We fit automated handling into newspaper print halls and need a driverless lift truck for newsprint reels. It fetches full reels from the floor store and sets them on the stands beside the presses, day and night, without a driver and without marking the paper. The reels lie on their sides, and only their ends are free to approach.

Each hall differs in its routes and stand heights, so we set those on site. The doors and turning places are already built. The halls are indoors, with smooth concrete floors and paper dust. People walk the same aisles, so the truck must guard both directions of travel and meet ISO 3691-4. It charges at the site's 48 V DC, 100 A contact points.

| Need | Target or limit |
|---|---|
| Volume | 40 a year |
| Rated load | 2,000 kg |
| Reel | 1,250 mm diameter, 1,575 mm long, 1,410 kg, core 76 mm |
| Length with reel; width | 3,600 mm; 1,800 mm at most |
| Height when travelling | 2,800 mm at most |
| Unladen mass | 3,600 kg at most |
| Turning on the spot | within a 5.0 m circle |
| Reel's underside, raised | at least 1,900 mm |
| Same, with nothing above 2,800 mm | at least 1,100 mm |
| Floor to 1,900 mm, rated load | 15 s at most |
| Correction when placing | 40 mm to each side; stands up to 1° out of level |
| Speed | at least 1.3 m/s |
| Braking distance from full speed, rated load | 1.5 m at most |
| Ramps | 2% |
| Work between charges | 5 h at 20 reels an hour, 60 m each way |

## Design

**Where the reel's weight goes**

The reel's centre lies 788 mm from its end, and that lever decides the layout. A counterbalanced truck needs its front wheels behind the mast and carriage, about 0.45 m further back. The load then pulls with 2,000 × 1.24 = 2,480 kg m. Inside 3.6 m of length, 1.58 m of body is left behind those wheels, with its centre about 0.8 m back. Balance alone takes 3,100 kg. At the 3,600 kg limit only 16% is in hand, before any braking with the reel raised.

So I put legs beside the reel, with a load wheel in each. The rated load's centre stands 7.5 mm behind the load axle, and almost all of it goes straight down into two wheels. The legs are 1,170 mm apart inside. A 1,250 mm reel on the floor is only 969 mm wide at the height of their tops, so it passes between them.

A piece-by-piece tally comes to about 3,200 kg unladen, and I size with that. I estimate 15.6 kN on each load wheel standing and 18.4 kN at worst, against a rated 19 kN. Each leg is a 120 × 180 × 10 mm tube in S355. At the foot of its gusset it sees 18.4 × 0.86 = 15.8 kN m, or 59 MPa.

**Holding soft paper**

A bar through the core would be 70 mm thick at most. It would carry 19.6 kN × 0.788 m = 15.4 kN m, or 459 MPa. Side clamps at a friction of 0.3 would press 33 kN into each flank. I use two forks whose inner sides slope at 33°, so that the reel lies in a vee. Fully lowered, the soles are 23 mm above the floor and 27 mm separates the slopes from a standing reel. A square cut edge could nick the paper as the forks run in, so slopes and crests are chamfered by 2 mm at the tips. Along the foot of each slope, the weld to the sole must be ground flush, which isn't in the model yet.

The vee pushes each fork outward with 9.8 × tan 33° = 6.4 kN. Over 0.8 m that is 5.1 kN m, which a horizontal rib behind the heel plate takes. The forks are hollow, of 8 mm plate, and weigh some 62 kg each before their root bars; solid ones would weigh about 250 kg. Two 35 mm bars in each root run on 15 mm into holes in the heel plate, where they are plug-welded from behind. I estimate 48 MPa of tension and 68 MPa of compression in the root weld, still to be tested.

**Lifting under a 2.8 m door**

With the reel's underside at 1,900 mm, the upper carriage roller reaches 2,870 mm, so a single-stage mast is too tall. A plain two-stage mast rises from the start: at 1,100 mm its top would be at about 2,930 mm. I therefore give the carriage its own lift inside the inner mast. A 75 mm cylinder pushes two pulleys under leaf chains, so the carriage moves twice as far as the rod. Two 40 mm rams then raise the inner mast by 950 mm.

Load, carriage and forks weigh 26.6 kN. The chains double that to 53 kN, which with the crosshead's own weight is 121 bar on 4,418 mm²; the cylinder is rated at 150 bar. With about 400 kg of inner mast the rams lift 30.5 kN, against 36 kN rated.

The rails are 180 mm channels, 15 mm thick. With 14 kN m each, the outer ones reach 68 MPa. The rollers also twist them, so heavy ties join the rails behind.

**Meeting a stand that is not quite there**

The mast hangs by two trunnions on the pillars, and two cylinders push its foot. It tilts 1.5° down and 3° up. The load asks for 19.6 × 1.204 = 23.6 kN m, about 28 with the carriage and forks; the cylinders give 45. Spherical bearings take up misalignment between the weldments. The right one locates the mast, while the left one floats 3 mm either way.

The forks' cradle slides 50 mm to each side on two 70 mm shafts. Four bushes at about 18 kN each, with a friction of 0.1, drag 7.2 kN; the shift cylinder gives 21.

**One wheel to drive and steer**

Driving the load wheels by a speed difference would also turn the truck on the spot, but motor and gearbox would have to fit a 120 mm leg. One 343 mm wheel under the housing, steered 90° each way, turns the truck about the middle of the load axle.

On a 2% ramp, with 2% rolling drag and 5.2 t, it needs 2.0 kN. The 24 N m motor through 20:1 gives 430 N m at the wheel after losses, or 2.5 kN. Steering at rest takes up to 560 N m by estimate, and the servomotor gives 570 through 60:1 and a 5:1 ring and pinion. That margin is thin, so the torque must be measured; the motor's peak gives 900.

The lead-acid battery, about 550 kg, stands just ahead of the drive wheel and gives it grip, which a light battery would not. It rolls out sideways over the bumper hoop, with 33 mm to spare.

**Forty a year**

At this volume I avoid casting patterns. The frame, mast and cradle are sawn sections and laser-cut plate, bent and welded. Flat outlines and square butts suit that. Fits that matter are made afterwards: the shaft holes and bush seats are bored in line in the finished weldments. The rolled front skirt would seldom meet holes drilled beforehand, so the wall behind it is marked through the skirt's own holes, then drilled and tapped before painting. Pins are turned, the roof is formed from ABS and the leg-tip hoods are printed in PA12. Wheels, bearings, cylinders, gearbox, slewing ring, power unit and controls are bought, all but the valve board.

Hoses and cables reach the inner mast under 200 mm sheaves, which hang in their loops and rise half as far as the mast. Smaller sheaves beside the chain pulleys lead on to the carriage. The tank holds 22 L, and both lifts together draw 5.2.

Assembly starts with the painted chassis. Load wheels and tips follow, then the drive from below and its motors from above, the nested mast, the cradle, the controls, the battery and the covers. The front skirt unscrews, and with the wheel steered across it comes out through a hatch.

Scanners watch the nose and both leg tips, with pressure-sensitive edges along the sides. Every emergency stop opens the contactors, drops the brake and cuts the valve coils, so lowering stops too.

**Check against the brief**

- Rated load, 2,000 kg: the lifts take 121 of 150 bar and the sections 68 of 355 MPa, but the welds' fatigue must be worked out; the 125% test is still to be done.
- Length 3,213 of 3,600 mm and width 1,604 of 1,800 mm over the bumpers: met.
- Travelling height 2,485 of 2,800 mm, at the navigation laser: met.
- Mass, about 3,200 kg: inside the limit by estimate, to be weighed.
- Turning circle 4.5 of 5.0 m: met.
- Reel's underside 2,167 mm for 1,900, and 1,217 mm for 1,100 before the inner mast moves: met.
- Lift to 1,900 mm: 1.22/0.18 + 0.68/0.155 = 11 s of 15, met by calculation.
- Placing, 50 mm each way for 40 and 1.5° down, 3° up for 1°: met at stands. Downward tilt is locked within 60 mm of the floor.
- Speed 1.35 m/s for 1.3 with the housing leading: met. With the forks leading the truck is held to 0.3 m/s.
- Braking: 800 N m gives 4.7 kN. Down the 2% ramp, if rolling drag doesn't help, that slows 5.2 t at (4.7 − 1.0) / 5.2 = 0.71 m/s². From 1.5 m/s the truck would need 1.6 m and miss the limit, so its top speed is 1.35 m/s. That gives 1.3 m on the ramp and 1.0 m on the level, with about 0.15 s left for the reaction time on the ramp: not shown. The delays of scanner, controller and brake must be added up and, if longer, the brake strengthened. To be tested there with the rated load and a dusty floor before the truck enters a hall.
- Ramp: 2.5 kN against 2.0, met by calculation.
- Charge: each reel takes about 0.27 MJ, so with controls some 1.7 kWh an hour. 80% of 14.9 kWh lasts about 7 h. To be tested. Driving takes 120 / 1.35 = 89 of each reel's 180 s; whether the rest suffices must be worked out.
- ISO 3691-4 and guarding both ways: to be assessed, with the scanners' fields.
- Paper dust: open, as the model's air inlets still lack filters.
- Unmarked paper: 8.2 kN on each slope, to be tested with newsprint.
- Charging: the shoes hang 22 mm above the floor, so the contact height must be agreed with the site.

Some weak spots stay open. Reels under about 1,100 mm miss the slopes and must not be carried. The stands must fit between the forks, which are 568 mm apart inside, and their feet between the legs, which the site has yet to confirm. The load wheels have 3% in hand at worst, by estimate; if the weighed masses put that worst case over 19 kN, they must be larger. With the forks low and fully shifted, only 5 mm would remain to a leg, so the controller centres the cradle before it comes down between the legs. A raised mast or reel hides part of the laser's view; the routes must allow for it.

design.py (build123d, millimetres) builds the pieces and their assembly, and ends with product, the parts list, where each made piece names the folder of its shop programs. Part 1 of 6:

FILE: design.py
"""Driverless straddle lift truck for newsprint reels.

X runs from the fork tips to the drive housing; the origin lies on the floor under the load axle.
The truck travels housing first, so -Y is its right side.
"""

from collections import namedtuple
from functools import cache
from math import acos, cos, pi, radians, sin, sqrt, tan

from build123d import *


SHEET_T, VENT_D, LEAD_IN, SEAT_LEAD_IN = 3, 8, 0.5, 1

# Legs and load wheels
CLEARANCE = 50
LEG_Y, LEG_W, LEG_H, LEG_WALL, LEG_R = 645, 120, 180, 10, 15
LEG_X0, LEG_X1, LEG_END_T = -712, 1318, 10
LEG_IN, LEG_OUT, LEG_TOP = LEG_Y - LEG_W / 2, LEG_Y + LEG_W / 2, CLEARANCE + LEG_H
WINDOW_TOP, WINDOW_BOTTOM, WINDOW_W, WINDOW_R = 256, 300, LEG_W - 2 * LEG_WALL, 9
WHEEL_D, WHEEL_W, HUB_D = 285, 75, 215
AXLE_Z, AXLE_D, AXLE_HOLE, AXLE_HEAD_D = WHEEL_D / 2, 50, 50.3, 58
AXLE_FLOAT = 2  # the wheel is clamped to the leg's outer wall alone; both ends of the axle stand free by this much
WHEEL_BEARING = (40, 110, 27)  # ISO 15, 6408
SPACER_D, SPACER_L, HUB_WAIST = 58, (WINDOW_W - WHEEL_W) / 2, 100
WASHER_D, WASHER_T = 56, 8
GUARD_R, GUARD_T, GUARD_W, GUARD_L, GUARD_SLOPE = 149, 3, 104, 350, 48
LEAD_X, LEAD_Z, LEAD_D = 1215, 90, 24  # cable way from leg to pillar
CONDUIT_D, CONDUIT_WALL, CONDUIT_L = 10, 1, 400  # keeps the leg's cable off the wheel
CONDUIT_Y = LEG_IN + LEG_WALL + CONDUIT_D / 2

# Leg tips and bumpers
TIP_X, TIP_Z, TIP_L, TIP_W, TIP_H, TIP_R, TIP_WALL = LEG_X0 - LEG_END_T, 52, 206, 110, 156, 105, 4
SHOE_T, SHOE_L, SHOE_H = 4, 155, 146
TIP_STOP_X, TIP_WINDOW, TIP_SLOT, TIP_SIDE_SCREW = -42, ((-185, -141), (36, 70)), (80, (54, 66)), (-131, 37)
TIP_EYE_X, TIP_EYE_W, TIP_EYE_H, TIP_BOX_X, TIP_BOX_H, TIP_LEAD_Z, BUMPER_LEAD = -156, 80, 86, -80, 30, 70, (15, 18)
TIP_SOCKETS = [(0, 0), (11, 21), (-11, -21), (11, -21), (-11, 21)]  # multicore, stop switch, scanner, lamp, bumper
PANEL_HOLE = 22.3  # IEC 60947-5-1 mounting hole
LEDGE_X0, LEDGE_X1, LEDGE_W, LEDGE_H, LEDGE_T = -925, 1140, 65, 40, 5
CARRIER_W, CARRIER_T, CARRIER_PITCH, CARRIER_SCREWS, EDGE_CLIP_X, EDGE_CLIP_T = 30, 2, 235, 9, 1412, 1.5
EDGE_Y, EDGE_W, EDGE_H, EDGE_X0 = LEG_OUT + LEDGE_W + CARRIER_T, 30, 30, -955
HOOP_X0, HOOP_KNEE, HOOP_END, HOOP_END_Y, HOOP_TURN, HOOP_R, HOOP_T, HOOP_H = 1145, 1570, 2010, 402, 33, 300, 8, 62
HOOP_SCREW_X, HOOP_SCREW_Z, HOOP_BLOCK_Z = (LEAD_X - 45, LEAD_X + 45), 98, 76

# Pillars and cross beam
PILLAR_X, PILLAR_L, PILLAR_W, PILLAR_TOP = 1226, 220, 80, 1020
PILLAR_Y, PILLAR_X0, PILLAR_X1 = LEG_IN - PILLAR_W / 2, PILLAR_X - PILLAR_L / 2, PILLAR_X + PILLAR_L / 2
PILLAR_HOLES = ((LEAD_X, LEAD_Z, LEAD_D), (1259, 898, 22), (1305, 368, 12))
PILLAR_EXIT_Z = 850
SEAT_T, SEAT_Y = 50, 425
GUSSET_X, GUSSET_H, GUSSET_T = 860, 147, 20
BEAM_W, BEAM_H = 80, 200
BEAM_X1, BEAM_TOP = PILLAR_X1 + BEAM_W, CLEARANCE + BEAM_H

# Housing
FRONT_X, NOSE_X, BODY_R = 1440, 1785, 450
FLOOR_T, WALL_T, BULKHEAD_T, PANEL_T = 15, 10, 12, 2
BAY_X0, BAY_X1, BAY_WALL_Y, FLOOR_TOP = 1477, NOSE_X - BULKHEAD_T, 415, CLEARANCE + FLOOR_T
SHELF_Z, WALL_TOP = 1000, 1333
DECK_Z, DECK_T, TUB_T = 470, 25, 8
SKIRT_T, SKIRT_Z0, SKIRT_Z1, SKIRT_SEAMS, SKIRT_GAP = 6, 62, 246, (20.5, 30), 0.3  # angles on the nose count from the side
HATCH_ANGLE, HATCH_TOP = 65, 370  # the tub's opening for the drive wheel
DECK_LEDGE, DECK_LEDGE_Y, DECK_POST_D, DECK_POST_AT = (30, 40), 422, 20, (2195, 75)
DECK_BLOCK_W, DECK_BLOCK_H, DECK_BLOCK_Y, DECK_BLOCK_ANGLES, SCAN_LEAD_AT = 40, 45, 135, (30, 72), (2032, 295)
SEAM = 0.2
SCAN_ANGLE, SCAN_R, SCAN_Z, SCAN_W, SCAN_H = 52, 438, 110, 116, 104
SCAN_SLOT_ANGLE, SCAN_SLOT_Z, SCAN_SLOT_H = 38, 145, 40  # both scanners look across the nose through this slot
COVER_T, DOOR_ANGLE, COVER_Z0, COVER_Z1 = 5, 35, 250, 1392
DOOR_END = BODY_R * tan(radians(DOOR_ANGLE))
DOOR_REST, DOOR_REST_AT, DOOR_REST_SLOPE, NOSE_RIB, NOSE_RIB_Z = (32, 8, 6), (1550, 1228), 20, (38, 41), (622, 1136)
# Door outlines: distance from the nose's centre in the plane of the side, and height
DOOR = [(-336, 1370), (-249, 1429), (-90, 1432), (0, 1428), (103, 1418), (DOOR_END, COVER_Z1), (DOOR_END, COVER_Z0),
        (205, COVER_Z0), (44, 330), (7, 528), (0, 590), (-11, 915), (-29, 1138), (0, 1129), (107, 1099), (107, 1117),
        (0, 1153), (-255, 1244)]
DOOR_VENTS = ([(21, 700), (75, 687), (75, 682), (41, 680), (49, 607), (108, 558), (108, 551), (31, 594)],
              [(37, 550), (114, 514), (114, 508), (58, 522), (67, 452), (160, 385), (160, 377), (48, 438)])
ROOF_RIM, ROOF_SHOULDER, ROOF_TOP, ROOF_T, ROOF_DRAFT, ROOF_BAND = 1335, 1430, 1478, 3.6, 3, 30
ROOF_BROW_X, ROOF_BROW_R, ROOF_SLOPE, STRIP_LEAD_X = 1590, 250, 30, 1610
LIGHT_STRIP, NOSE_STRIP, NOSE_STRIP_LEAD = [(-15, SEAM), (15, SEAM), (13, 6, 3), (-13, 6, 3)], (7, 60), 54
RATING_AT, RATING_PLATE = (-403, 1275), (56, 110, 1)
POST_D, POSTS = 16, [(x, y) for y in (-170, 170) for x in (1651, 2060)]
TERMINAL_X, TERMINAL_Z, TERMINAL_W, TERMINAL_H, STAND_T = 2170, 1230, 220, 150, 6

# Drive and steering
STEER_X, DRIVE_D, DRIVE_W, RIM_D = 1995, 343, 140, 270
MODULE, RING_TEETH, PINION_TEETH, BACKLASH, GEAR_W, GEAR_Z = 4, 90, 18, 0.3, 40, 423
PINION_R, PINION_ANGLES = MODULE * (RING_TEETH + PINION_TEETH) / 2, (60, 104)  # encoder and motor, both clear of the tank
PINION_BORE, KEY_W, KEY_TOP, PILOT_D = 22, 6, 13.8, 85  # DIN 6885 key 6 x 6
RING_Z, RING_BORE, RACE_D, RING_PCD, FLANGE_PCD = 420, 228, 290, 260, 322
NECK_D, MOTOR_Z, MOTOR_H, BRAKE_H, LAYSHAFT_Y, HELICAL_Z = 220, 505, 290, 66, 100, (-58, -32)
STOP_R, STOP_ANGLE, STOP_D, STOP_PRESS = 202, 80, 28, 0.04
RING_SEAT, GEARBOX_PILOT, MOTOR_PILOT, BRAKE_D, BRAKE_SEAT, PILOT_PLAY = 3, 4, (130, 3.5), 165, 3, 0.06

# Power unit
PUMP_AT, PUMP_D, FILLER_AT, FILLER_D = (1900, -280), 110, (2100, -215), 48
TANK_X, TANK_Y, TANK_R, TANK_Z, TANK_ANGLES = 40, -150, 431, 590, (12, 42, 64)  # from the nose's centre; it holds 22 of 26 L, the lifts draw 5.2
HAND_HOLE_D, HAND_HOLE_Z, TANK_COVER_D, TANK_COVER_PCD, TANK_COVER_T, GASKET_T, GASKET_SET = 120, 700, 170, 146, 5, 2, 1.6
DRAIN_AT, DRAIN_D, DRAIN_PITCH, DRAIN_L, DRAIN_BOSS_D, DRAIN_BOSS_H = (1925, -355), 18, 1.5, 12, 35, 15

# Battery
TRAY_X, TRAY_L, TRAY_W, TRAY_Z, TRAY_H, TRAY_T = 1630, 256, 952, 145, 765, 5
BEARER_W, BEARER_H, BEARER_L, BEARER_PITCH = 20, 75, TRAY_W + 2, 150
TRAY_ROLLER, TRAY_ROLLERS, TRAY_ROLLER_PITCH = (12, 32, 15), 6, 170  # the tray rolls out 33 above the hoop
SLIDE_W, SLIDE_T, SLIDE_L, SLIDE_MITRE, GUIDE_Z = 30, 10, 820, 60, (250, 650)  # they leave the tray 5 a side
CELL_L, CELL_W, CELL_H, CELLS_ACROSS, CELLS_ALONG = 198, 47, 720, 20, 4  # IEC 60254-2, 2 PzS 310
POLE_X, POLE_H, FILLER_CAP_H = (CELL_L - CELL_W) / 2, 10, 28

# Mast
MAST_X, RAIL_H, RAIL_T = 1145, 180, 15
MAST_X0, MAST_X1 = MAST_X - RAIL_H / 2, MAST_X + RAIL_H / 2
OUTER_Y, OUTER_W, OUTER_Z0, OUTER_Z1 = 400, 70, 80, 2100
INNER_Y, INNER_W, INNER_Z0, INNER_Z1 = 320, 100, 110, 2360
TIE_T, CROWN_T, CROWN_X1, CROWN_Y, OUTER_TIE_Z, INNER_TIE_Z = 25, 40, 1500, 426, (570, 1810), 880
OUTER_TIE_W, INNER_TIE_T, INNER_TIE_W, TONGUE_Y, LIFTING_EYE_T = 150, 50, 65, 115, 12
YOKE_Z, BROW_TIE_Z, HEAD_T, HEAD_W, HEAD_H, HEAD_WALL, HEAD_R, WEB_T = 2165, 2235, 20, 50, 120, 5, 8, 8
ROLLER, ROLLER_SET = (60, 149, 43), 0.45  # the rolled throat of 150 +-0.5 leaves a roller 0.5 to 1.5
MAST_ROLLER_Z, CARRIAGE_ROLLER_Z = (200, 950), (1490, 2090)
STUB_D, SPIGOT_D, SPIGOT_L, SPIGOT_HOLE, STUB_END, ROLLER_GROOVE = 76, 24, 12, 25, 5, (57, 2.15)  # DIN 471 groove
# The welded frames are straightened until their webs are parallel within 1. Each thrust pad is set by a screw, from inside
# the assembled mast, to its side play at the narrowest place; it goes 4 in or out, and a second screw locks the first.
ROLLER_GAP, SIDE_PLAY, THRUST_D, THRUST_L, SET_SCREW_L, LOCK_SCREW_L, FOOT_T = 10, 0.5, 40, 20, 20, 12, 40
PIVOT_X, PIVOT_Z, PIVOT_D, PAD_T = 1212, 1118, 60, 20
PIVOT_BEARING, PIVOT_RING_W, PIVOT_BALL_D, PIVOT_RACE_Y, BLOCK_LIP_D = (50, 75, 35), 28, 66, 437, 68  # ISO 12240-1, GE 50
PIVOT_FLOAT, PIVOT_GROOVE = 3, (78, 2.65)  # the left bearing slides so far either way on its trunnion; DIN 472 groove
DOWEL_D, DOWEL_L, DOWEL_OUT, DOWEL_AT = 12, 30, 14, (78, 13)
BLOCK_L, BLOCK_W, BLOCK_H, BLOCK_PITCH = 180, 50, 100, 120
TILT_X, TILT_Y, TILT_Z, TILT_PIN_D, EYE_W, LUG_T = 1440, 455, 320, 30, 31, 15
RAM_X, RAM_Y, RAM_D, RAM_ROD, RAM_TOP = 1272, 365, 65, 40, 2150
LIFT_X, LIFT_D, LIFT_ROD, LIFT_TOP, PULLEY_Z = 1150, 90, 60, 1000, 1700
LIFT_PORT_Z, LIFT_PORT_D, LIFT_PORT_H = 205, 28, 50
FEED_PIPE_AT, FEED_PIPE_Z, RAIL_TAB_AT, YOKE_HOLE = (1080, 22), (295, 965), (-300, 593), (16, 15)
PULLEY_BEARING, PULLEY_D, PULLEY_W, CHAIN_R, CHAIN_Y = (40, 80, 30.2), 112, 40, 65, 88  # ISO 15, 3208
# Hoses are SAE 100R17: DN6 may be bent to R50 and DN10 to R65. The sheaves roll them on R79 and R92.
HOSE_D, LIFT_HOSE_D, GROOVE_Y, CHAIN_W, CLIP_GROOVE = 12, 16, (132, 162), 32, (83.5, 2.7)
LINE_Y = sum(GROOVE_Y) / 2
CHAIN_PITCH, LINK_H, LINK_T, CHAIN_PIN_D = 19.05, 18, 3.2, 7.94  # ISO 4347, BL644
ANCHOR_NUT_H, LOCK_NUT_H, TAKE_UP, ANCHOR_EYE = 14.8, 8, 20, 28  # a chain's two anchors take up 40, over 3% of its length
CLAMP_H, CLAMP_T, CLAMP_PITCH = 20, 34, GROOVE_Y[1] - GROOVE_Y[0]  # twin clamps
TRACK_X, TRACK_Y, TRACK_W, TRACK_T, LOOP_CLAMP_Z, RISER_Y = MAST_X1 + OUTER_TIE_W, 74, 40, 12, 1600, 320
LOOP_X, SHEAVE_D, SHEAVE_W, SHEAVE_Z, SHEAVE_HUB_D, SHEAVE_BAR = TRACK_X + CLAMP_H, 200, 56, 760, 28, (70, 90)
SHEAVE_X, SHEAVE_TRAVEL = LOOP_X - SHEAVE_D / 2, (-10, 485)  # half the mast lift, and room for the hoses' tolerance
TOP_SHEAVE_D, SHEAVE_GRIP, KEEPER_R, TIE_LAND_X = 170, 43, 112, LOOP_X - SHEAVE_D + CLAMP_H
GUIDE_W, GUIDE_H, GUIDE_PITCH, RUNNER, RUNNER_HOLES = 20, 17.5, 180, (63, 78, 30), (53, 40)  # ISO 12090, size 20
TRAY_NAV_X0, TRAY_NAV_X1, TRAY_NAV_W = 1400, 1700, 500
NAV_AT, NAV_Z, NAV_POLE_W, NAV_PLATE_T, NAV_LEAD_Z = (1380, 520), 2315, 60, 6, (1180, 2250)
GROMMET_AT, GROMMET_D = (CROWN_X1 + 35, -120), 24
HEAD_GAP = 10  # left over the carriage when the lift cylinder is at its end
HOSE_X, HOSE_Y, HOSE_Z = (1176, 1218), -422, 1535

# Carriage and cradle
CHEEK_X0, CHEEK_X1, CHEEK_Y, CHEEK_T, CHEEK_Z0, CHEEK_Z1 = 865, 1045, 515, 25, 1332, 2220
BACK_T, BACK_Z1, ARM_Y, ARM_Z0 = 20, 2170, 212, 1400
BACK_X, CARRIAGE_TOP = CHEEK_X1 - BACK_T, CHEEK_Z1 - HEAD_GAP
SILL_W, ANCHOR_LUG_Z, ARM_TAIL = 80, 1385, 70
LIMIT_W, LIMIT_H, LIMIT_GAP, LIMIT_Y, LIMIT_SCREW_X, LIMIT_SCREW_PITCH = 40, 50, 5, (-151, -196), 62, 20
SHAFT_X, SHAFT_Z, SHAFT_D, SHAFT_HOLE = 945, (1495, 2082), 70, 70.1
HANGER_Y, HANGER_T, SLEEVE_D, SLEEVE_BORE, SLEEVE_Y, SLEEVE_L = (290, 400), 25, 100, 76, 275, 165
BUSH_D, BUSH_L, BUSH_PRESS, BUSH_PLAY = 80, 50, 0.05, 0.3  # the press takes 0.04 of the play
HEEL_X, HEEL_T, HEEL_TOP = 810, 25, 1604
FORK_X0, FORK_OUT, FORK_IN, FORK_Z, FORK_H, FORK_T, FORK_R, BEVEL = -836, 520, 284, 1253, 140, 8, 26, 33
OVALS, OVAL_L, OVAL_H, OVAL_Z, FORK_HOLE_X = (-646, 33, 517), 130, 58, 70, 665
FORK_LEAD_X, FORK_LEAD_Y, FORK_LEAD_Z, FORK_LEAD_D = 878, (FORK_OUT + HANGER_Y[1] + HANGER_T) / 2, 1308, 14
GLAND_D, GLAND_PITCH, GLAND_L = 20, 1.5, 9  # EN 60423
FORK_CELL_Y, RIB_W, HEEL_BLOCK_Z = 460, 130, (1280, 1425)
# A fork's root is bevelled and welded through on a backing plate. Two bars, in its crest and its outer corner, go on through
# the heel plate: the rated load leaves 48 MPa of tension and 68 of compression in the weld.
ROOT_BEVEL, BACKING_T, ROOT_BAR_D, ROOT_BAR_L, ROOT_BAR_IN, ROOT_SCARF = 7, 6, 35, 500, 15, 60
ROOT_BARS = [(FORK_R, FORK_H - FORK_T - ROOT_BAR_D / 2), (FORK_T + ROOT_BAR_D / 2, FORK_T + ROOT_BAR_D / 2)]
REST_Y, REST_W, REST_D, REST_WALL, REST_R, REST_Z0, REST_Z1 = 385, 30, 50, 3, 4, 1620, 2420
REST_SCREW_X, REST_SCREW_Z, CRUSH_D, REST_WASHER_T = 840, (1680, 2000), 12, 1.6
SHIFT_Z, SHIFT_EYE_Y, SHIFT_EYE, CARRIAGE_LEAD_Z, CARRIAGE_CLAMP_Z = 1790, 258, (16, 42, 21), 1480, 1570  # ISO 12240-4 rod end

# Reel, lying on both bevels, as all from 1100 across do
REEL_D, REEL_X, REEL_L, CORE_D = 1250, -780, 1575, 76
REEL_Z = FORK_Z + FORK_H - FORK_R + (REEL_D / 2 + FORK_R - (FORK_OUT - FORK_R) * sin(radians(BEVEL))) / cos(radians(BEVEL))

# Electrics
BOARD_L, BOARD_W, BOARD_T, BOARD_HOLES, BOARD_HOLE_D, STANDOFF_H = 120, 100, 1.6, (110, 90), 3.2, 10
BOARD_SUPPLY, BOARD_COIL_FEED, BOARD_BUS = (-52, 0), (-52, 24), (52, 0)
BOARD_OUTPUTS = [(x, y) for y in (-42, 42) for x in range(-40, 41, 16)]
COOLER_Y, COOLER_H, COOLER_BASE, FIN_T, FIN_H, FIN_PITCH, FINS = 126, 320, 8, 4, 35, 16, 12
COOLER_T, COOLER_W = FIN_H + COOLER_BASE, (FINS - 1) * FIN_PITCH + FIN_T
INVERTER_Z, INVERTER_PITCH, INVERTER_H, FAN_L, FAN_W = 1170, COOLER_W + 2, 85, 536, 92
BUS_Z, BUS_T, PHASE_Z = (85, 45), 4, -80
DUCT_X, CLAMP_X, CLAMP_Z, TILT_HOSE_Y, RAM_HOSE_Y = BAY_X0 - 8, BAY_X0 - CLAMP_H, (580, 950), (-300, -240), -150
SLOT_L, SLOT_W, SLOT_Z, WALL_SLOT_Y, DECK_SLOT_X = 110, 50, 1080, (-325, 340), 1985
PLUG_X, PLUG_Y, PLUG_L, PLUG_W, PLUG_H, PLUG_PITCH = 1556, -185, 115, 84, 48, 44
GRIP_D, GRIP_W, GRIP_AT = 20, 100, (260, 42)
FEED_Y, FEED_D, FEED_PITCH, FEED_COLLAR, FEED_STUD, POST_COVER_H = 122, 24, 60, 30, 50, 46
CRIMP_D, CRIMP_L, PALM_W, PALM_T, ANGLE_LUG = 20, 55, 25, 4, (25, 45)  # tubular lugs for 95 mm2
STUD_D, STUD_L, BEACON_X = 12, 14, -20  # the lamps' M12 x 1.5 studs, which carry their leads
# Cases: length, width, height and the terminals on top
CASES = {
    "Return post": (60, 40, 40, [(0, 0)]),
    "Supply post": (60, 40, 40, [(0, 0)]),
    "Inclinometer": (80, 50, 24, [(0, 0)]),
    "Main fuse": (120, 44, 40, [(-35, 0), (35, 0)]),
    "Fuse block": (130, 50, 40, [(39, 0), (13, 0), (-13, 0), (-39, 0)]),
    "Key relay": (74, 34, 40, [(-17, 0), (17, 0), (0, 0)]),
    "Precharge relay": (74, 34, 40, [(-17, 0), (17, 0), (0, 0)]),
    "Precharge resistor": (90, 30, 18, [(-22, 0), (22, 0)]),
    "Terminal strip": (110, 40, 40, [(-30, 0), (30, 0), (-10, 0), (10, 0)]),
    "Steering fuse": (80, 30, 30, [(-15, 0), (15, 0)]),
    "Contactor": (100, 60, 90, [(-25, 0), (25, 0), (0, 18)]),
    "Converter": (100, 130, 50, [(-20, -45), (20, -45), (0, 45)]),
    "Vehicle computer": (230, 110, 170, [(-75, 0), (-25, 0), (25, 0), (75, 0)]),
    "Junction box": (110, 90, 45, [(25, 25), (25, -25)]),
}

LIFT_RANGE, MAST_RANGE, SHIFT_RANGE, TILT_RANGE, STEER_RANGE = (-1230, 20), (0, 950), (-50, 50), (-1.5, 3), (-90, 90)
TILT_STROKE = tuple((PIVOT_Z - TILT_Z) * sin(radians(a)) for a in TILT_RANGE)

# ISO metric coarse threads: pitch, clearance hole, socket head, key
THREADS = {3: (0.5, 3.4, 5.5, 2.5), 4: (0.7, 4.5, 7, 3), 5: (0.8, 5.5, 8.5, 4), 6: (1, 6.6, 10, 5), 8: (1.25, 9, 13, 6),
           10: (1.5, 11, 16, 8), 12: (1.75, 13.5, 18, 10), 16: (2, 17.5, 24, 14)}
BUTTON_HEADS = {4: 7.6, 5: 9.5, 6: 10.5, 8: 14}
SUNK_HEAD, DRILL_POINT = 2.24, 118

UP, DOWN, FORE, AFT, LEFT, RIGHT = (0, 0, 1), (0, 0, -1), (1, 0, 0), (-1, 0, 0), (0, 1, 0), (0, -1, 0)
SIDES = (-1, 1)
SIDE, ACROSS, FLIP = Plane.XZ.location, Plane.YZ.location, Rot(180, 0, 0)
CUT = Mode.SUBTRACT


# ---------------------------------------------------------------- places

def pair(x, y, z):
    """Right and left place, not turned."""
    return [Pos(x, s * y, z) for s in SIDES]


def cheeks(x, y, z, t):
    """Right and left place of an upright plate whose inner face lies y from the middle."""
    return [Pos(x, -y, z) * SIDE, Pos(x, y + t, z) * SIDE]


def outward(x, y, *heights):
    """Places on the right, then on the left, with Z pointing away from the middle."""
    return [Pos(x, s * y, z) * Rot(0, 0, 90 + 90 * s) * SIDE for s in SIDES for z in heights]


def bearing_on(rollers):
    """The load sets each lower roller against one flange of its channel and each upper one against the other."""
    return [Pos((-1) ** k * ROLLER_SET, 0, 0) * place for k, place in enumerate(rollers)]


def on_nose(angle, r, z):
    """Right and left place on the round nose, an angle ahead of the side, with Z pointing out."""
    return [Pos(NOSE_X, 0, z) * Rot(0, 0, a) * Pos(0, -r, 0) * SIDE for a in (angle, 180 - angle)]


def on(name, *places):
    """Places given in a piece's own coordinates, for each of its copies."""
    return [p * q for p in PLACES[name] for q in places]


def grid(length, width, z, turn=Rot()):
    return [Pos(u, v, z) * turn for u in sorted({-length / 2, length / 2}) for v in sorted({-width / 2, width / 2})]


def circle(pcd, count, z, start=0, turn=Rot()):
    return [Pos(*polar(pcd / 2, start + 360 * k / count), z) * turn for k in range(count)]


def polar(r, angle):
    return r * cos(radians(angle)), r * sin(radians(angle))


ROOF_EAVE = BODY_R - 0.5 - (ROOF_SHOULDER - ROOF_RIM) * tan(radians(ROOF_DRAFT))
ROOF_FLAT = ROOF_EAVE - (ROOF_TOP - ROOF_SHOULDER) / tan(radians(ROOF_BAND))
BAND_Y, BAND_Z = (ROOF_EAVE + ROOF_FLAT) / 2, (ROOF_SHOULDER + ROOF_TOP) / 2
ROLLER_REACH = RAIL_T + ROLLER_GAP + ROLLER[2]
MAST_STUB_L, CARRIAGE_STUB_L = OUTER_Y - INNER_Y - ROLLER_REACH, INNER_Y - ARM_Y - ROLLER_REACH
SEAT_TOP, DECK_TOP, CROWN_TOP, INNER_TIE_TOP = PILLAR_TOP + SEAT_T, DECK_Z + DECK_T, OUTER_Z1 + CROWN_T, INNER_TIE_Z + INNER_TIE_T
BLOCK_SEAT, BLOCK_SEAT_D = PIVOT_RACE_Y + (PIVOT_BEARING[2] + PIVOT_RING_W) / 2 - SEAT_Y, PIVOT_BEARING[1] - 0.02
ANCHOR_NECK, ANCHOR_END = LOCK_NUT_H + TAKE_UP, -INNER_TIE_T - 20
PINION_AT = [(STEER_X + x, y) for x, y in (polar(PINION_R, a) for a in PINION_ANGLES)]
PINION_PLACES = [Pos(*p, GEAR_Z) * Rot(0, 0, a + 180 / PINION_TEETH) for a, p in zip(PINION_ANGLES, PINION_AT)]
DECK_BLOCK_R = sqrt((BODY_R - TUB_T) ** 2 - (DECK_BLOCK_W / 2) ** 2) - DECK_BLOCK_W / 2
TANK_FACE_R = TANK_R * cos(radians(TANK_ANGLES[1] - TANK_ANGLES[0]) / 2) + SHEET_T / 2


def on_band(x):
    """Right and left place on the roof's sloping band."""
    return [Pos(x, s * BAND_Y, BAND_Z) * Rot(-s * ROOF_BAND, 0, 0) for s in SIDES]


def on_nose_band(angle):
    """Right and left place where the roof's band runs round the nose."""
    return [p * Rot(ROOF_BAND - 90, 0, 0) for p in on_nose(angle, BAND_Y, BAND_Z)]


def in_row(count, pitch):
    """Even distances about zero."""
    return [(k - (count - 1) / 2) * pitch for k in range(count)]


def facing_aft(x, y, z):
    return Pos(x, y, z) * ACROSS * FLIP


LEDGE_TURNS = [Rot(0, 0, 90 - 90 * s) * FLIP for s in SIDES]
LEDGE_MIDDLE, ROOF_LEADS = (LEDGE_X0 + LEDGE_X1) / 2, on_band(STRIP_LEAD_X) + on_nose_band(NOSE_STRIP_LEAD)
# Twenty cells stand across the tray, and four along its mast side
CELL_PLACES = [Pos(TRAY_X + CELL_W / 2, y, TRAY_Z + TRAY_T) for y in in_row(CELLS_ACROSS, CELL_W)] + [
    Pos(TRAY_X - CELL_L / 2, (k + 0.5) * CELL_L - CELLS_ACROSS * CELL_W / 2, TRAY_Z + TRAY_T) * Rot(0, 0, 90) for k in range(CELLS_ALONG)]
LINK_TO_NEXT = Pos(0, CELL_W / 2, CELL_H + POLE_H) * Rot(0, 0, 90)

PLACES = {
    "Floor": [Pos(BEAM_X1, 0, CLEARANCE)],
    "Cross beam": [Pos(BEAM_X1 - BEAM_W / 2, 0, CLEARANCE + BEAM_H / 2) * SIDE],
    "Beam cap": outward(BEAM_X1 - BEAM_W / 2, LEG_IN - 5, CLEARANCE + BEAM_H / 2),
    "Knee": cheeks(BEAM_X1, 300, FLOOR_TOP, LUG_T),
    "Pillar": pair(PILLAR_X, PILLAR_Y, CLEARANCE),
    "Pillar seat": [Pos(PILLAR_X0, s * (LEG_IN + SEAT_Y) / 2, PILLAR_TOP + SEAT_T / 2) * Rot(90 - 90 * s, 0, 0) for s in SIDES],
    "Leg": pair(0, LEG_Y, CLEARANCE + LEG_H / 2),
    "Conduit": [p * ACROSS for p in pair(0, CONDUIT_Y, LEAD_Z)],
    "Leg nose plate": [p * ACROSS for p in pair(TIP_X, LEG_Y, CLEARANCE + LEG_H / 2)],
    "Leg tail plate": [p * ACROSS for p in pair(LEG_X1, LEG_Y, CLEARANCE + LEG_H / 2)],
    "Gusset": cheeks(GUSSET_X, LEG_IN, LEG_TOP, GUSSET_T),
    "Ledge": [p * turn for p, turn in zip(pair(LEDGE_MIDDLE, LEG_OUT + LEDGE_W, CLEARANCE + LEDGE_H), LEDGE_TURNS)],
    "Edge carrier": [p * turn for p, turn in zip(pair(LEDGE_MIDDLE, EDGE_Y, CLEARANCE + LEDGE_H + CARRIER_T), LEDGE_TURNS)],
    "Edge clip": outward(EDGE_CLIP_X, EDGE_Y, HOOP_SCREW_Z),
    "Hoop block": [Pos(sum(HOOP_SCREW_X) / 2, s * LEG_OUT, HOOP_BLOCK_Z) * Rot(0, 0, 90 - 90 * s) for s in SIDES],
    "Hoop lug": [Pos(NOSE_X, 0, HOOP_SCREW_Z) * Rot(90 - 90 * s, 0, 0) for s in SIDES],
    "Tilt lug": [Pos(TILT_X, s * TILT_Y + k * (EYE_W + LUG_T) / 2 + LUG_T / 2, TILT_Z) * SIDE for s in SIDES for k in SIDES],
    "Bay wall": [Pos(BAY_X0, 0, FLOOR_TOP) * ACROSS],
    "Bulkhead": [Pos(BAY_X1, 0, CLEARANCE) * ACROSS],
    "Shelf": [Pos(FRONT_X + WALL_T, 0, SHELF_Z - WALL_T)],
    "Mast wall": [Pos(FRONT_X, 0, SHELF_Z - WALL_T) * ACROSS],
    "Tub": [Pos(NOSE_X, 0, CLEARANCE)],
    "Skirt": [Pos(NOSE_X, 0, SKIRT_Z0)],
    "Right skirt": [Pos(NOSE_X, 0, SKIRT_Z0)],
    "Left skirt": [Pos(NOSE_X, 0, SKIRT_Z0)],
    "Skirt corner": [Pos(NOSE_X, 0, SKIRT_Z0) * Rot(0, 0, a) for a in (0, 180 - sum(SKIRT_SEAMS))],
    "Scanner shelf": [Pos(NOSE_X, 0, SCAN_Z - 6) * Rot(0, 0, s * (90 - SCAN_ANGLE)) * Pos(SCAN_R, 0, 0) for s in SIDES],
    "Drive deck": [Pos(NOSE_X, 0, DECK_Z)],
    "Deck block": pair(NOSE_X + DECK_BLOCK_W / 2, DECK_BLOCK_Y, DECK_Z) + [
        Pos(NOSE_X, 0, DECK_Z) * Rot(0, 0, s * (90 - a)) * Pos(DECK_BLOCK_R, 0) for a in DECK_BLOCK_ANGLES for s in SIDES],
    "Steering stop": [Pos(STEER_X, 0, DECK_Z) * Pos(*polar(STOP_R, s * STOP_ANGLE)) * FLIP for s in SIDES],
    "Pump deck": [Pos(NOSE_X, 0, SHELF_Z - WALL_T)],
    "Deck ledge": pair(NOSE_X + DECK_LEDGE[0] / 2, DECK_LEDGE_Y, SHELF_Z - WALL_T),
    "Deck post": pair(*DECK_POST_AT, DECK_TOP),
    "Tank wall": [Pos(NOSE_X, 0, TANK_Z)],
    "Tank shell": [Pos(NOSE_X, 0, TANK_Z)],
    "Tank floor": [Pos(NOSE_X, 0, TANK_Z - SHEET_T)],
    "Tank ring": on_nose(sum(TANK_ANGLES[:2]) / 2, TANK_FACE_R, HAND_HOLE_Z)[:1],
    "Drain boss": [Pos(*DRAIN_AT, TANK_Z - SHEET_T) * FLIP],
    "Oil filler": [Pos(*FILLER_AT, SHELF_Z)],
    "Laser pole": [Pos(*NAV_AT, SEAT_TOP)],
    "Laser plate": [Pos(*NAV_AT, NAV_Z - NAV_PLATE_T)],
    "Rating plate": [facing_aft(FRONT_X, *RATING_AT)],
    "Roof post": [Pos(x, y, SHELF_Z) for x, y in POSTS],
    "Wheel hub": outward(0, LEG_Y, AXLE_Z),
    "Load tyre": outward(0, LEG_Y, AXLE_Z),
    "Axle": [p * FLIP for p in outward(0, LEG_IN, AXLE_Z)],
    "Axle washer": outward(0, LEG_OUT, AXLE_Z),
    "Wheel guard": [p * SIDE for p in pair(0, LEG_Y, LEG_TOP)],
    "Guard cheek": cheeks(0, LEG_Y + GUARD_W / 2, LEG_TOP, GUARD_T),
    "Tip shoe": [p * ACROSS for p in pair(TIP_X - SHOE_T, LEG_Y, TIP_Z)],
    "Shoe cheek": [p * q for p in pair(TIP_X, LEG_Y, TIP_Z) for q in cheeks(0, TIP_W / 2 - SHOE_T, 0, SHOE_T)],
    "Tip hood": pair(TIP_X, LEG_Y, TIP_Z),
    "Tip bumper": pair(TIP_X - TIP_L, LEG_Y, TIP_Z),
    "Tip scanner": pair(TIP_X + TIP_EYE_X, LEG_Y, TIP_Z + TIP_WALL),
    "Tip box": pair(TIP_X + TIP_BOX_X, LEG_Y, TIP_Z + TIP_WALL),
    "Tip lamp": [Pos(TIP_X - TIP_L + TIP_R, -LEG_Y, TIP_Z + TIP_H - TIP_R) * SIDE],
    "Lit tip lamp": [Pos(TIP_X - TIP_L + TIP_R, LEG_Y, TIP_Z + TIP_H - TIP_R) * SIDE],
    "Right hoop": [Pos(HOOP_X0, -EDGE_Y, CLEARANCE)],
    "Left hoop": [Pos(HOOP_X0, EDGE_Y, CLEARANCE)],
    "Safety edge": [Pos(HOOP_X0, s * EDGE_Y, CLEARANCE + EDGE_H / 2) * Rot(90 + 90 * s, 0, 0) for s in SIDES],
    "Side panel": cheeks(FRONT_X, BODY_R - PANEL_T, SHELF_Z - WALL_T, PANEL_T),
    "Side lamp": outward(1505, BODY_R, 1117),
    "Right door": [Pos(NOSE_X, 0, 0)],
    "Left door": [Pos(NOSE_X, 0, 0)],
    "Nose cover": [Pos(NOSE_X, 0, COVER_Z0)],
    "Nose rib": [Pos(NOSE_X, 0, NOSE_RIB_Z[0]) * Rot(0, 0, a) for a in (0, 180 - sum(NOSE_RIB))],
    "Door rest": [p * Rot(0, 0, s * DOOR_REST_SLOPE) for s, p in zip(SIDES, outward(DOOR_REST_AT[0], BODY_R, DOOR_REST_AT[1]))],
    "Roof": [Pos(NOSE_X, 0, ROOF_RIM)],
    "Roof washer": [Pos(x, y, ROOF_TOP) for x, y in POSTS],
    "Right light strip": [Pos(NOSE_X, 0, ROOF_RIM)],
    "Left light strip": [Pos(NOSE_X, 0, ROOF_RIM)],
    "Nose light strip": [Pos(NOSE_X, 0, ROOF_RIM) * Rot(0, 0, a) for a in (0, 180 - sum(NOSE_STRIP))],
    "Stop switch": pair(TIP_X + TIP_STOP_X, LEG_Y, TIP_Z + TIP_H),
    "Roof stop switch": on_band(1712),
    "Mode switch": on_band(1765),
    "Slewing ring": [Pos(STEER_X, 0, RING_Z)],
    "Ring gear": [Pos(STEER_X, 0, RING_Z)],
    "Gearbox case": [Pos(STEER_X, 0, RING_Z)],
    "Gearbox input": [Pos(STEER_X, 0, MOTOR_Z)],
    "Gearbox shaft": [Pos(STEER_X, LAYSHAFT_Y, RING_Z)],
    "Gearbox output": [Pos(STEER_X, 0, DRIVE_D / 2) * SIDE],
    "Drive rim": [Pos(STEER_X, 0, DRIVE_D / 2) * SIDE],
    "Drive tyre": [Pos(STEER_X, 0, DRIVE_D / 2) * SIDE],
    "Traction stator": [Pos(STEER_X, 0, MOTOR_Z)],
    "Traction rotor": [Pos(STEER_X, 0, MOTOR_Z)],
    "Brake": [Pos(STEER_X, 0, MOTOR_Z + MOTOR_H)],
    "Brake disc": [Pos(STEER_X, 0, MOTOR_Z + MOTOR_H)],
    "Traction encoder": [Pos(STEER_X, 0, MOTOR_Z + MOTOR_H + BRAKE_H)],
    "Steering encoder": [Pos(*PINION_AT[0], DECK_TOP) * Rot(0, 0, PINION_ANGLES[0] - 180)],
    "Steering motor": [Pos(*PINION_AT[1], DECK_TOP) * Rot(0, 0, PINION_ANGLES[1])],
    "Encoder shaft": PINION_PLACES[:1],
    "Steering shaft": PINION_PLACES[1:],
    "Pinion": PINION_PLACES,
    "Pinion washer": [p * FLIP for p in PINION_PLACES],
    "Pump unit": [Pos(*PUMP_AT, SHELF_Z)],
    "Pump motor": [Pos(*PUMP_AT, SHELF_Z + 100)],
    "Fan": [Pos(NOSE_X, COOLER_Y, SHELF_Z - WALL_T)],
    "Cooling plate": [Pos(NOSE_X, COOLER_Y + y, INVERTER_Z) * ACROSS for y in in_row(3, INVERTER_PITCH)],
    "Terminal stand": [Pos(TERMINAL_X, 0, SHELF_Z) * SIDE],
    "Terminal": [Pos(TERMINAL_X, 0, TERMINAL_Z) * ACROSS],
    "Battery bearer": [Pos(TRAY_X + s * BEARER_PITCH / 2, 0, FLOOR_TOP) * Rot(0, 0, 90 - 90 * s) for s in SIDES],
    "Battery slide": [Pos(x, 0, z) * Rot(0, -90 * s, 0) for s, x in zip(SIDES, (BAY_X0 + WALL_T, BAY_X1)) for z in GUIDE_Z],
    "Battery tray": [Pos(TRAY_X, 0, TRAY_Z)],
    "Battery cell": CELL_PLACES,
    "Cell link": [*(cell * Pos((-1) ** k * POLE_X, 0) * LINK_TO_NEXT for k, cell in enumerate(CELL_PLACES[:CELLS_ACROSS - 1])),
                  *(cell * Pos(POLE_X, 0) * Rot(0, 0, -90) * LINK_TO_NEXT for cell in CELL_PLACES[CELLS_ACROSS:-1]),
                  CELL_PLACES[0] * Pos(-POLE_X, 0) * Rot(0, 0, 90) * LINK_TO_NEXT],
    "Battery keeper": outward(TRAY_X, BEARER_L / 2, FLOOR_TOP + BEARER_H / 2),
    "Charging collector": [Pos(1600, 0, CLEARANCE) * FLIP],
    "Battery socket": [Pos(PLUG_X, PLUG_Y, SHELF_Z - WALL_T) * FLIP],
    "Battery plug": [Pos(PLUG_X, PLUG_Y, SHELF_Z - WALL_T) * FLIP],  # its handle lies in the gap over the tray's right end
    "Return post": [Pos(PLUG_X - FEED_PITCH / 2, FEED_Y, SHELF_Z) * Rot(0, 0, 90)],
    "Supply post": [Pos(PLUG_X + FEED_PITCH / 2, FEED_Y, SHELF_Z) * Rot(0, 0, 90)],
    "Post lug": [Pos(PLUG_X + x, FEED_Y, SHELF_Z - FEED_COLLAR) * FLIP for x in in_row(2, FEED_PITCH)],
    "Post cover": [Pos(PLUG_X, FEED_Y, SHELF_Z - WALL_T) * FLIP],
    "Twin clamp": [facing_aft(BAY_X0, y, z) for y in (*TILT_HOSE_Y, 0) for z in CLAMP_Z],
    "Ram hose clamp": [facing_aft(BAY_X0, RAM_HOSE_Y, z) for z in CLAMP_Z],
    "Slot grommet": [*(Pos(FRONT_X + WALL_T, y, SLOT_Z) * ACROSS for y in WALL_SLOT_Y), Pos(DECK_SLOT_X, COOLER_Y, SHELF_Z) * Rot(0, 0, 90)],
    "Pillar grommet": [p * ACROSS for p in pair(PILLAR_X1, PILLAR_Y, PILLAR_EXIT_Z)],
    "Main fuse": [Pos(1740, 107, SHELF_Z) * Rot(0, 0, 90)],
    "Fuse block": [Pos(1560, -30, SHELF_Z)],
    "Steering fuse": [Pos(1560, 178, SHELF_Z)],
    "Contactor": [Pos(1735, -6, SHELF_Z) * Rot(0, 0, 90), Pos(1560, -95, SHELF_Z), Pos(1575, 45, SHELF_Z)],  # drives, charging, drives
    "Converter": [Pos(1718, -123, SHELF_Z)],
    "Key relay": [Pos(1545, -395, SHELF_Z)],
    "Precharge relay": [Pos(1625, -395, SHELF_Z)],
    "Precharge resistor": [Pos(1715, -395, SHELF_Z)],
    "Terminal strip": [Pos(1675, 90, SHELF_Z) * Rot(0, 0, 90)],
    "Valve board": [Pos(1580, 255, SHELF_Z + STANDOFF_H)],
    "Control rail": [Pos(1712, 225, SHELF_Z)],
    "Safety controller": [Pos(1712, 225, SHELF_Z)],
    "Vehicle computer": [Pos(1635, 378, SHELF_Z)],
    "Mast foot": [Pos(MAST_X, 0, OUTER_Z0 - TIE_T)],
    "Outer rail": [Pos(MAST_X, s * OUTER_Y, OUTER_Z0) * Rot(0, 0, 90 + 90 * s) for s in SIDES],
    "Outer tie": [Pos(MAST_X1, 0, z) for z in OUTER_TIE_Z],
    "Crown web": [Pos(MAST_X1, 0, OUTER_TIE_Z[1] + CROWN_T)],
    "Crown": [Pos(MAST_X, 0, OUTER_Z1)],
    "Lifting eye": cheeks(1352, CROWN_Y - LIFTING_EYE_T, CROWN_TOP, LIFTING_EYE_T),
    "Trunnion pad": cheeks(PIVOT_X, OUTER_Y, PIVOT_Z, PAD_T),
    "Trunnion": outward(PIVOT_X, OUTER_Y, PIVOT_Z),
    "Trunnion shim": [outward(PIVOT_X, PIVOT_RACE_Y + y, PIVOT_Z)[0] for y in (-PIVOT_FLOAT, PIVOT_BEARING[2])],
    "Trunnion race": outward(PIVOT_X, PIVOT_RACE_Y + PIVOT_BEARING[2] / 2, PIVOT_Z),
    "Trunnion bush": outward(PIVOT_X, PIVOT_RACE_Y + PIVOT_BEARING[2] / 2, PIVOT_Z),
    "Trunnion washer": outward(PIVOT_X, PIVOT_RACE_Y + PIVOT_BEARING[2] + PIVOT_FLOAT, PIVOT_Z),
    "Trunnion block": outward(PIVOT_X, SEAT_Y, PIVOT_Z),
    "Tilt stub": outward(MAST_X, OUTER_Y, TILT_Z),
    "Tilt pin": [p * FLIP for p in outward(TILT_X, TILT_Y - EYE_W / 2 - LUG_T, TILT_Z)],
    "Stub washer": outward(MAST_X, TILT_Y + EYE_W / 2, TILT_Z),
    "Pin washer": outward(TILT_X, TILT_Y + EYE_W / 2 + LUG_T + 0.5, TILT_Z),
    "Tilt barrel": [p * Rot(0, -90, 0) for p in pair(TILT_X, TILT_Y, TILT_Z)],
    "Tilt rod": [p * Rot(0, -90, 0) for p in pair(MAST_X, TILT_Y, TILT_Z)],
    "Hose bracket": [Pos(sum(HOSE_X) / 2, HOSE_Y, HOSE_Z)],
    "Hose coupling": [Pos(x, HOSE_Y, HOSE_Z + 6) for x in HOSE_X],
    "Coupling nut": [Pos(x, HOSE_Y, HOSE_Z) * FLIP for x in HOSE_X],
    "Ram barrel": pair(RAM_X, RAM_Y, OUTER_Z0),
    "Ram rod": pair(RAM_X, RAM_Y, YOKE_Z),
    "Laser tray": [Pos(TRAY_NAV_X0, 0, OUTER_Z1) * ACROSS],
    "Grommet": [Pos(*GROMMET_AT, OUTER_Z1), *(Pos(*NAV_AT, z) * Pos(0, -NAV_POLE_W / 2) * SIDE for z in NAV_LEAD_Z)],
    "Navigation laser": [Pos(*NAV_AT, NAV_Z)],  # on the chassis, so that it stays level, and above the lowered mast
    "Sheave track": [p * ACROSS for p in pair(TRACK_X, TRACK_Y, 0)],
    "Clamp bar": [Pos(TRACK_X - TRACK_T, 0, LOOP_CLAMP_Z) * ACROSS],
    "Sheave rail": [p * Rot(0, 0, 180) * ACROSS for p in pair(TRACK_X, TRACK_Y, SHEAVE_Z)],
    "Sheave bar": pair(SHEAVE_X, TRACK_Y, SHEAVE_Z),
    "Hose sheave": outward(SHEAVE_X, LINE_Y, SHEAVE_Z),
    "Shift hose clamp": [Pos(TRACK_X, -LINE_Y, LOOP_CLAMP_Z) * ACROSS, facing_aft(TIE_LAND_X, -LINE_Y, INNER_TIE_Z + INNER_TIE_T / 2),
                         Pos(CHEEK_X1, -LINE_Y, CARRIAGE_CLAMP_Z) * ACROSS],
    "Lift hose clamp": [*(Pos(TRACK_X, y, LOOP_CLAMP_Z) * ACROSS for y in (RISER_Y, LINE_Y)),
                        facing_aft(TIE_LAND_X, LINE_Y, INNER_TIE_Z + INNER_TIE_T / 2)],
    "Lead clamp": [Pos(CHEEK_X1, LINE_Y, CARRIAGE_CLAMP_Z) * ACROSS],
    "Junction box": [Pos(1454, -335, CROWN_TOP) * Rot(0, 0, 90), Pos(HEEL_X + HEEL_T, 0, 1380) * ACROSS],
    "Inclinometer": [Pos(1440, -100, CROWN_TOP)],
    "Inner rail": [Pos(MAST_X, s * INNER_Y, INNER_Z0) * Rot(0, 0, 90 + 90 * s) for s in SIDES],
    "Inner foot": [Pos(LIFT_X, 0, INNER_Z0)],
    "Inner tie": [Pos(LIFT_X, 0, INNER_TIE_Z)],
    "Ram yoke": [Pos(MAST_X1, 0, YOKE_Z)],
    "Brow tie": [Pos(MAST_X1, 0, BROW_TIE_Z)],
    "Rail tab": [Pos(MAST_X0 - STAND_T, *RAIL_TAB_AT) * ACROSS],
    "Mast stub": bearing_on(outward(MAST_X, INNER_Y, *MAST_ROLLER_Z)),
    "Head plate": [Pos(MAST_X0, 0, INNER_Z1)],
    "Head beam": [Pos(MAST_X0 - HEAD_W / 2, 0, INNER_Z1 - HEAD_H / 2) * SIDE],
    "Head cap": outward(MAST_X0 - HEAD_W / 2, INNER_Y - 5, INNER_Z1 - HEAD_H / 2),
    "Height encoder": [Pos(1197, -INNER_Y, 2245) * SIDE * Rot(0, 0, 90), Pos(1125, -165, INNER_Z1) * FLIP],
    "Limit switch": [Pos(CHEEK_X1 + LIMIT_GAP, LIMIT_Y[0], INNER_Z0 + FOOT_T),  # the lower faces the carriage back
                     Pos(MAST_X + ARM_TAIL + LIMIT_GAP, LIMIT_Y[1], YOKE_Z) * FLIP],  # the upper faces the roller arm
    "Lift barrel": [Pos(LIFT_X, 0, INNER_Z0 + FOOT_T)],
    "Lift rod": [Pos(LIFT_X, 0, PULLEY_Z)],
    "Pulley axle": [Pos(LIFT_X, 0, PULLEY_Z) * SIDE],

    "Chain pulley": outward(LIFT_X, CHAIN_Y, PULLEY_Z),
    "Crosshead sheave": outward(LIFT_X, LINE_Y, PULLEY_Z),
    "Chain anchor": pair(LIFT_X + CHAIN_R, CHAIN_Y, INNER_TIE_TOP) + pair(LIFT_X - CHAIN_R, CHAIN_Y, ANCHOR_LUG_Z + INNER_TIE_T),
    "Carriage back": [Pos(BACK_X, 0, CHEEK_Z0) * ACROSS],
    "Carriage cheek": cheeks(CHEEK_X0, CHEEK_Y, CHEEK_Z0, CHEEK_T),
    "Carriage top": [Pos(CHEEK_X0, 0, CARRIAGE_TOP - LUG_T)],
    "Carriage sill": [Pos(BACK_X - SILL_W, 0, CHEEK_Z0)],
    "Roller arm": cheeks(MAST_X, ARM_Y - TIE_T, ARM_Z0, TIE_T),
    "Carriage stub": bearing_on(outward(MAST_X, ARM_Y, *CARRIAGE_ROLLER_Z)),
    "Anchor lug": pair(LIFT_X - CHAIN_R, CHAIN_Y, ANCHOR_LUG_Z),
    "Guide shaft": [Pos(SHAFT_X, 0, z) * SIDE for z in SHAFT_Z],
    "Shaft cover": outward(SHAFT_X, CHEEK_Y + CHEEK_T, *SHAFT_Z),
    "Shift barrel": [Pos(SHAFT_X, 0, SHIFT_Z) * Rot(-90, 0, 0)],
    "Shift rod": [Pos(SHAFT_X, 0, SHIFT_Z) * Rot(-90, 0, 0)],
    "Heel plate": [Pos(HEEL_X, 0, FORK_Z) * ACROSS],
    "Heel rib": [Pos(HEEL_X + HEEL_T, 0, FORK_Z)],
    "Heel block": [p * ACROSS for p in pair(HEEL_X + HEEL_T, FORK_LEAD_Y, HEEL_BLOCK_Z[0])],
    "Fork gland": [Pos(HEEL_X + HEEL_T + BACK_T, s * FORK_LEAD_Y, FORK_LEAD_Z) * ACROSS * Rot(0, 0, 90 + 90 * s) for s in SIDES],
    "Shift lug": [Pos(SHAFT_X + SHIFT_EYE[2] / 2, SHIFT_EYE_Y, SHIFT_Z) * ACROSS],
    "Hanger": [cheeks(HEEL_X, y, FORK_Z, HANGER_T)[k] for k in (0, 1) for y in HANGER_Y],
    "Sleeve": outward(SHAFT_X, SLEEVE_Y, *SHAFT_Z),
    "Fork sole": pair(FORK_X0, (FORK_OUT + FORK_IN) / 2, FORK_Z),
    "Root bar": [facing_aft(HEEL_X, s * (FORK_OUT - y), FORK_Z + z) * Rot(0, 0, a) for s in SIDES for (y, z), a in zip(ROOT_BARS, (-90, 90))],
    "Root backing": [Pos(HEEL_X - BACKING_T / 2, s * FORK_OUT, FORK_Z) * Rot(0, 0, 90 + 90 * s) * ACROSS for s in SIDES],
    "Lead bush": [facing_aft(HEEL_X - BACKING_T, s * FORK_LEAD_Y, FORK_LEAD_Z) for s in SIDES],
    "Right saddle": [Pos(FORK_X0, -FORK_OUT, FORK_Z)],
    "Left saddle": [Pos(FORK_X0, FORK_OUT, FORK_Z)],
    "Heel cheek": cheeks(HEEL_X, FORK_OUT, FORK_Z, WALL_T),
    "Fork photocell": pair(FORK_X0 + 30, FORK_CELL_Y, FORK_Z + FORK_T),
    "Backrest post": pair(HEEL_X + REST_D / 2, REST_Y, REST_Z0),
    "Backrest bar": [Pos(HEEL_X + REST_D / 2, 0, REST_Z1 - 6)],
    "Backrest sheet": [Pos(HEEL_X + REST_R, 0, REST_Z0) * ACROSS],
    "Load photocell": [Pos(HEEL_X + REST_R + SHEET_T, 0, 2000) * ACROSS],
    "Crush sleeve": outward(REST_SCREW_X, REST_Y - REST_W / 2, *REST_SCREW_Z),
    "Load lamp": [Pos(HEEL_X + REST_D / 2, -335, REST_Z1)],
    "Reel": [Pos(REEL_X, 0, REEL_Z) * ACROSS],
}
PLACES["Wheel bearing"] = PLACES["Wheel race"] = on("Wheel hub", Pos(0, 0, -WHEEL_W / 2), Pos(0, 0, WHEEL_W / 2 - WHEEL_BEARING[2]))
PLACES["Wheel spacer"] = on("Wheel hub", Pos(0, 0, WHEEL_W / 2))
PLACES["Bearing spacer"] = on("Wheel hub", Pos(0, 0, WHEEL_BEARING[2] - WHEEL_W / 2))
PLACES["Safety scanner"] = on("Scanner shelf", Pos(0, 0, 6))
HOOD_BOSSES = [p for x, z in ((-75, 52), (-32, 92)) for p in outward(x, TIP_W / 2 - SHOE_T - SEAM, z)]
PLACES["Hood insert"] = on("Tip hood", *HOOD_BOSSES)
PLACES["Stop button"] = on("Stop switch", Pos(0, 0, 18))
PLACES["Roof stop button"] = on("Roof stop switch", Pos(0, 0, 4))
PLACES["Panel nut"] = on("Stop switch", Pos(0, 0, -TIP_WALL) * FLIP) + [
    p for name in ("Roof stop switch", "Mode switch") for p in on(name, Pos(0, 0, -ROOF_T) * FLIP)]
PLACES["Inverter"] = on("Cooling plate", Pos(0, 0, COOLER_T))[:2]
PLACES["Steering inverter"] = on("Cooling plate", Pos(0, 0, COOLER_T))[2:]
PLACES["Busbar"] = on("Inverter", *(Pos(INVERTER_PITCH / 2, v, INVERTER_H) for v in BUS_Z))[:2]
PLACES["Busbar lug"] = [bar * Pos(0, 0, BUS_T) * Rot(0, 0, 90 * s) for s, bar in zip(SIDES, PLACES["Busbar"])]
PLACES["Busbar nut"], PLACES["Post nut"] = on("Busbar", FLIP), on("Post lug", Pos(0, 0, PALM_T))
PLACES["Tank gasket"] = on("Tank ring", Pos(0, 0, WALL_T))
PLACES["Tank cover"] = on("Tank gasket", Pos(0, 0, GASKET_SET))
PLACES["Drain plug"] = on("Drain boss", Pos(0, 0, DRAIN_BOSS_H))
PLACES["Standoff"] = on("Valve board", *grid(*BOARD_HOLES, -STANDOFF_H))
PLACES["Roller"] = PLACES["Roller race"] = on("Mast stub", Pos(0, 0, MAST_STUB_L)) + on("Carriage stub", Pos(0, 0, CARRIAGE_STUB_L))
PLACES["Roller circlip"] = on("Roller", Pos(0, 0, ROLLER[2] + 0.1))
PLACES["Thrust pad"] = on("Roller", Pos(0, 0, ROLLER[2] + ROLLER_GAP - SIDE_PLAY - THRUST_L))
PLACES["Pulley bearing"] = PLACES["Pulley race"] = on("Chain pulley", Pos(0, 0, -PULLEY_BEARING[2] / 2))
PLACES["Pulley spacer"] = on("Chain pulley", Pos(0, 0, PULLEY_BEARING[2] / 2))
PLACES["Circlip"] = on("Pulley spacer", Pos(0, 0, 0.1))
PLACES["Trunnion circlip"] = on("Trunnion bush", Pos(0, 0, -PIVOT_RING_W / 2 - 0.1) * FLIP)
PLACES["Anchor nut"] = on("Chain anchor", Pos(0, 0, -INNER_TIE_T) * FLIP)
PLACES["Lock nut"] = PLACES["Chain anchor"]
PLACES["Leaf chain"] = PLACES["Anchor pin"] = on("Chain anchor", Pos(0, 0, ANCHOR_NECK + ANCHOR_EYE))
PLACES["Sheave runner"], PLACES["Crosshead hub"] = PLACES["Sheave rail"], PLACES["Crosshead sheave"]
PLACES["Sheave hub"] = PLACES["Hose keeper"] = PLACES["Hose sheave"]
PLACES["Block dowel"] = on("Trunnion block", Pos(DOWEL_AT[0], SEAT_TOP + DOWEL_OUT - PIVOT_Z, BLOCK_W / 2 + DOWEL_AT[1]) * SIDE)
PLACES["Battery roller"] = PLACES["Battery roller hub"] = on("Battery bearer", *(
    Pos(BEARER_W / 2, y, TRAY_Z - TRAY_ROLLER[1] / 2 - FLOOR_TOP) * ACROSS for y in in_row(TRAY_ROLLERS, TRAY_ROLLER_PITCH)))
PLACES["Beacon"] = on("Junction box", Pos(BEACON_X, 0, CASES["Junction box"][2]))[:1]
PLACES["Lamp nut"] = on("Side lamp", Pos(0, 0, -PANEL_T) * FLIP) + on("Load lamp", Pos(0, 0, -6) * FLIP)
PLACES["Backrest washer"] = on("Crush sleeve", FLIP)
PLACES["Backrest nut"] = on("Backrest washer", Pos(0, 0, REST_WASHER_T))
PLACES["Slide bush"] = on("Sleeve", Pos(0, 0, SLEEVE_L - BUSH_L))


# ---------------------------------------------------------------- screws and their hole series

Screws = namedtuple("Screws", "standard d length seats grip through into")
Bore = namedtuple("Bore", "at along d depth tap tap_depth countersink ream pitch", defaults=(0, 0, 0, 0, 0))
CAP, SUNK, BUTTON, SET = "ISO4762", "ISO10642", "ISO7380", "ISO4026"
COVER_R, DOORS, HOOPS = BODY_R + SEAM + COVER_T, ["Right door", "Left door"], ["Right hoop", "Left hoop"]
COVER_SCREW_Z = (DECK_Z + DECK_T / 2, SHELF_Z - WALL_T / 2)
SHELF_CASES = [name for name in CASES if name not in ("Junction box", "Inclinometer")]
RAIL_SCREW_SEATS = [Pos(0, k * GUIDE_PITCH - 46, 9) for k in range(4)]
POST_COVER_BOSSES, PULLEY_SPACER_L = [Pos(0, y) for y in (-12, 58)], LINE_Y - SHEAVE_W / 2 - CHAIN_Y - PULLEY_BEARING[2] / 2


def case_feet(name):
    length, width = CASES[name][:2]
    return on(name, Pos(6 - length / 2, 10 - width / 2, 4), Pos(length / 2 - 6, width / 2 - 10, 4))
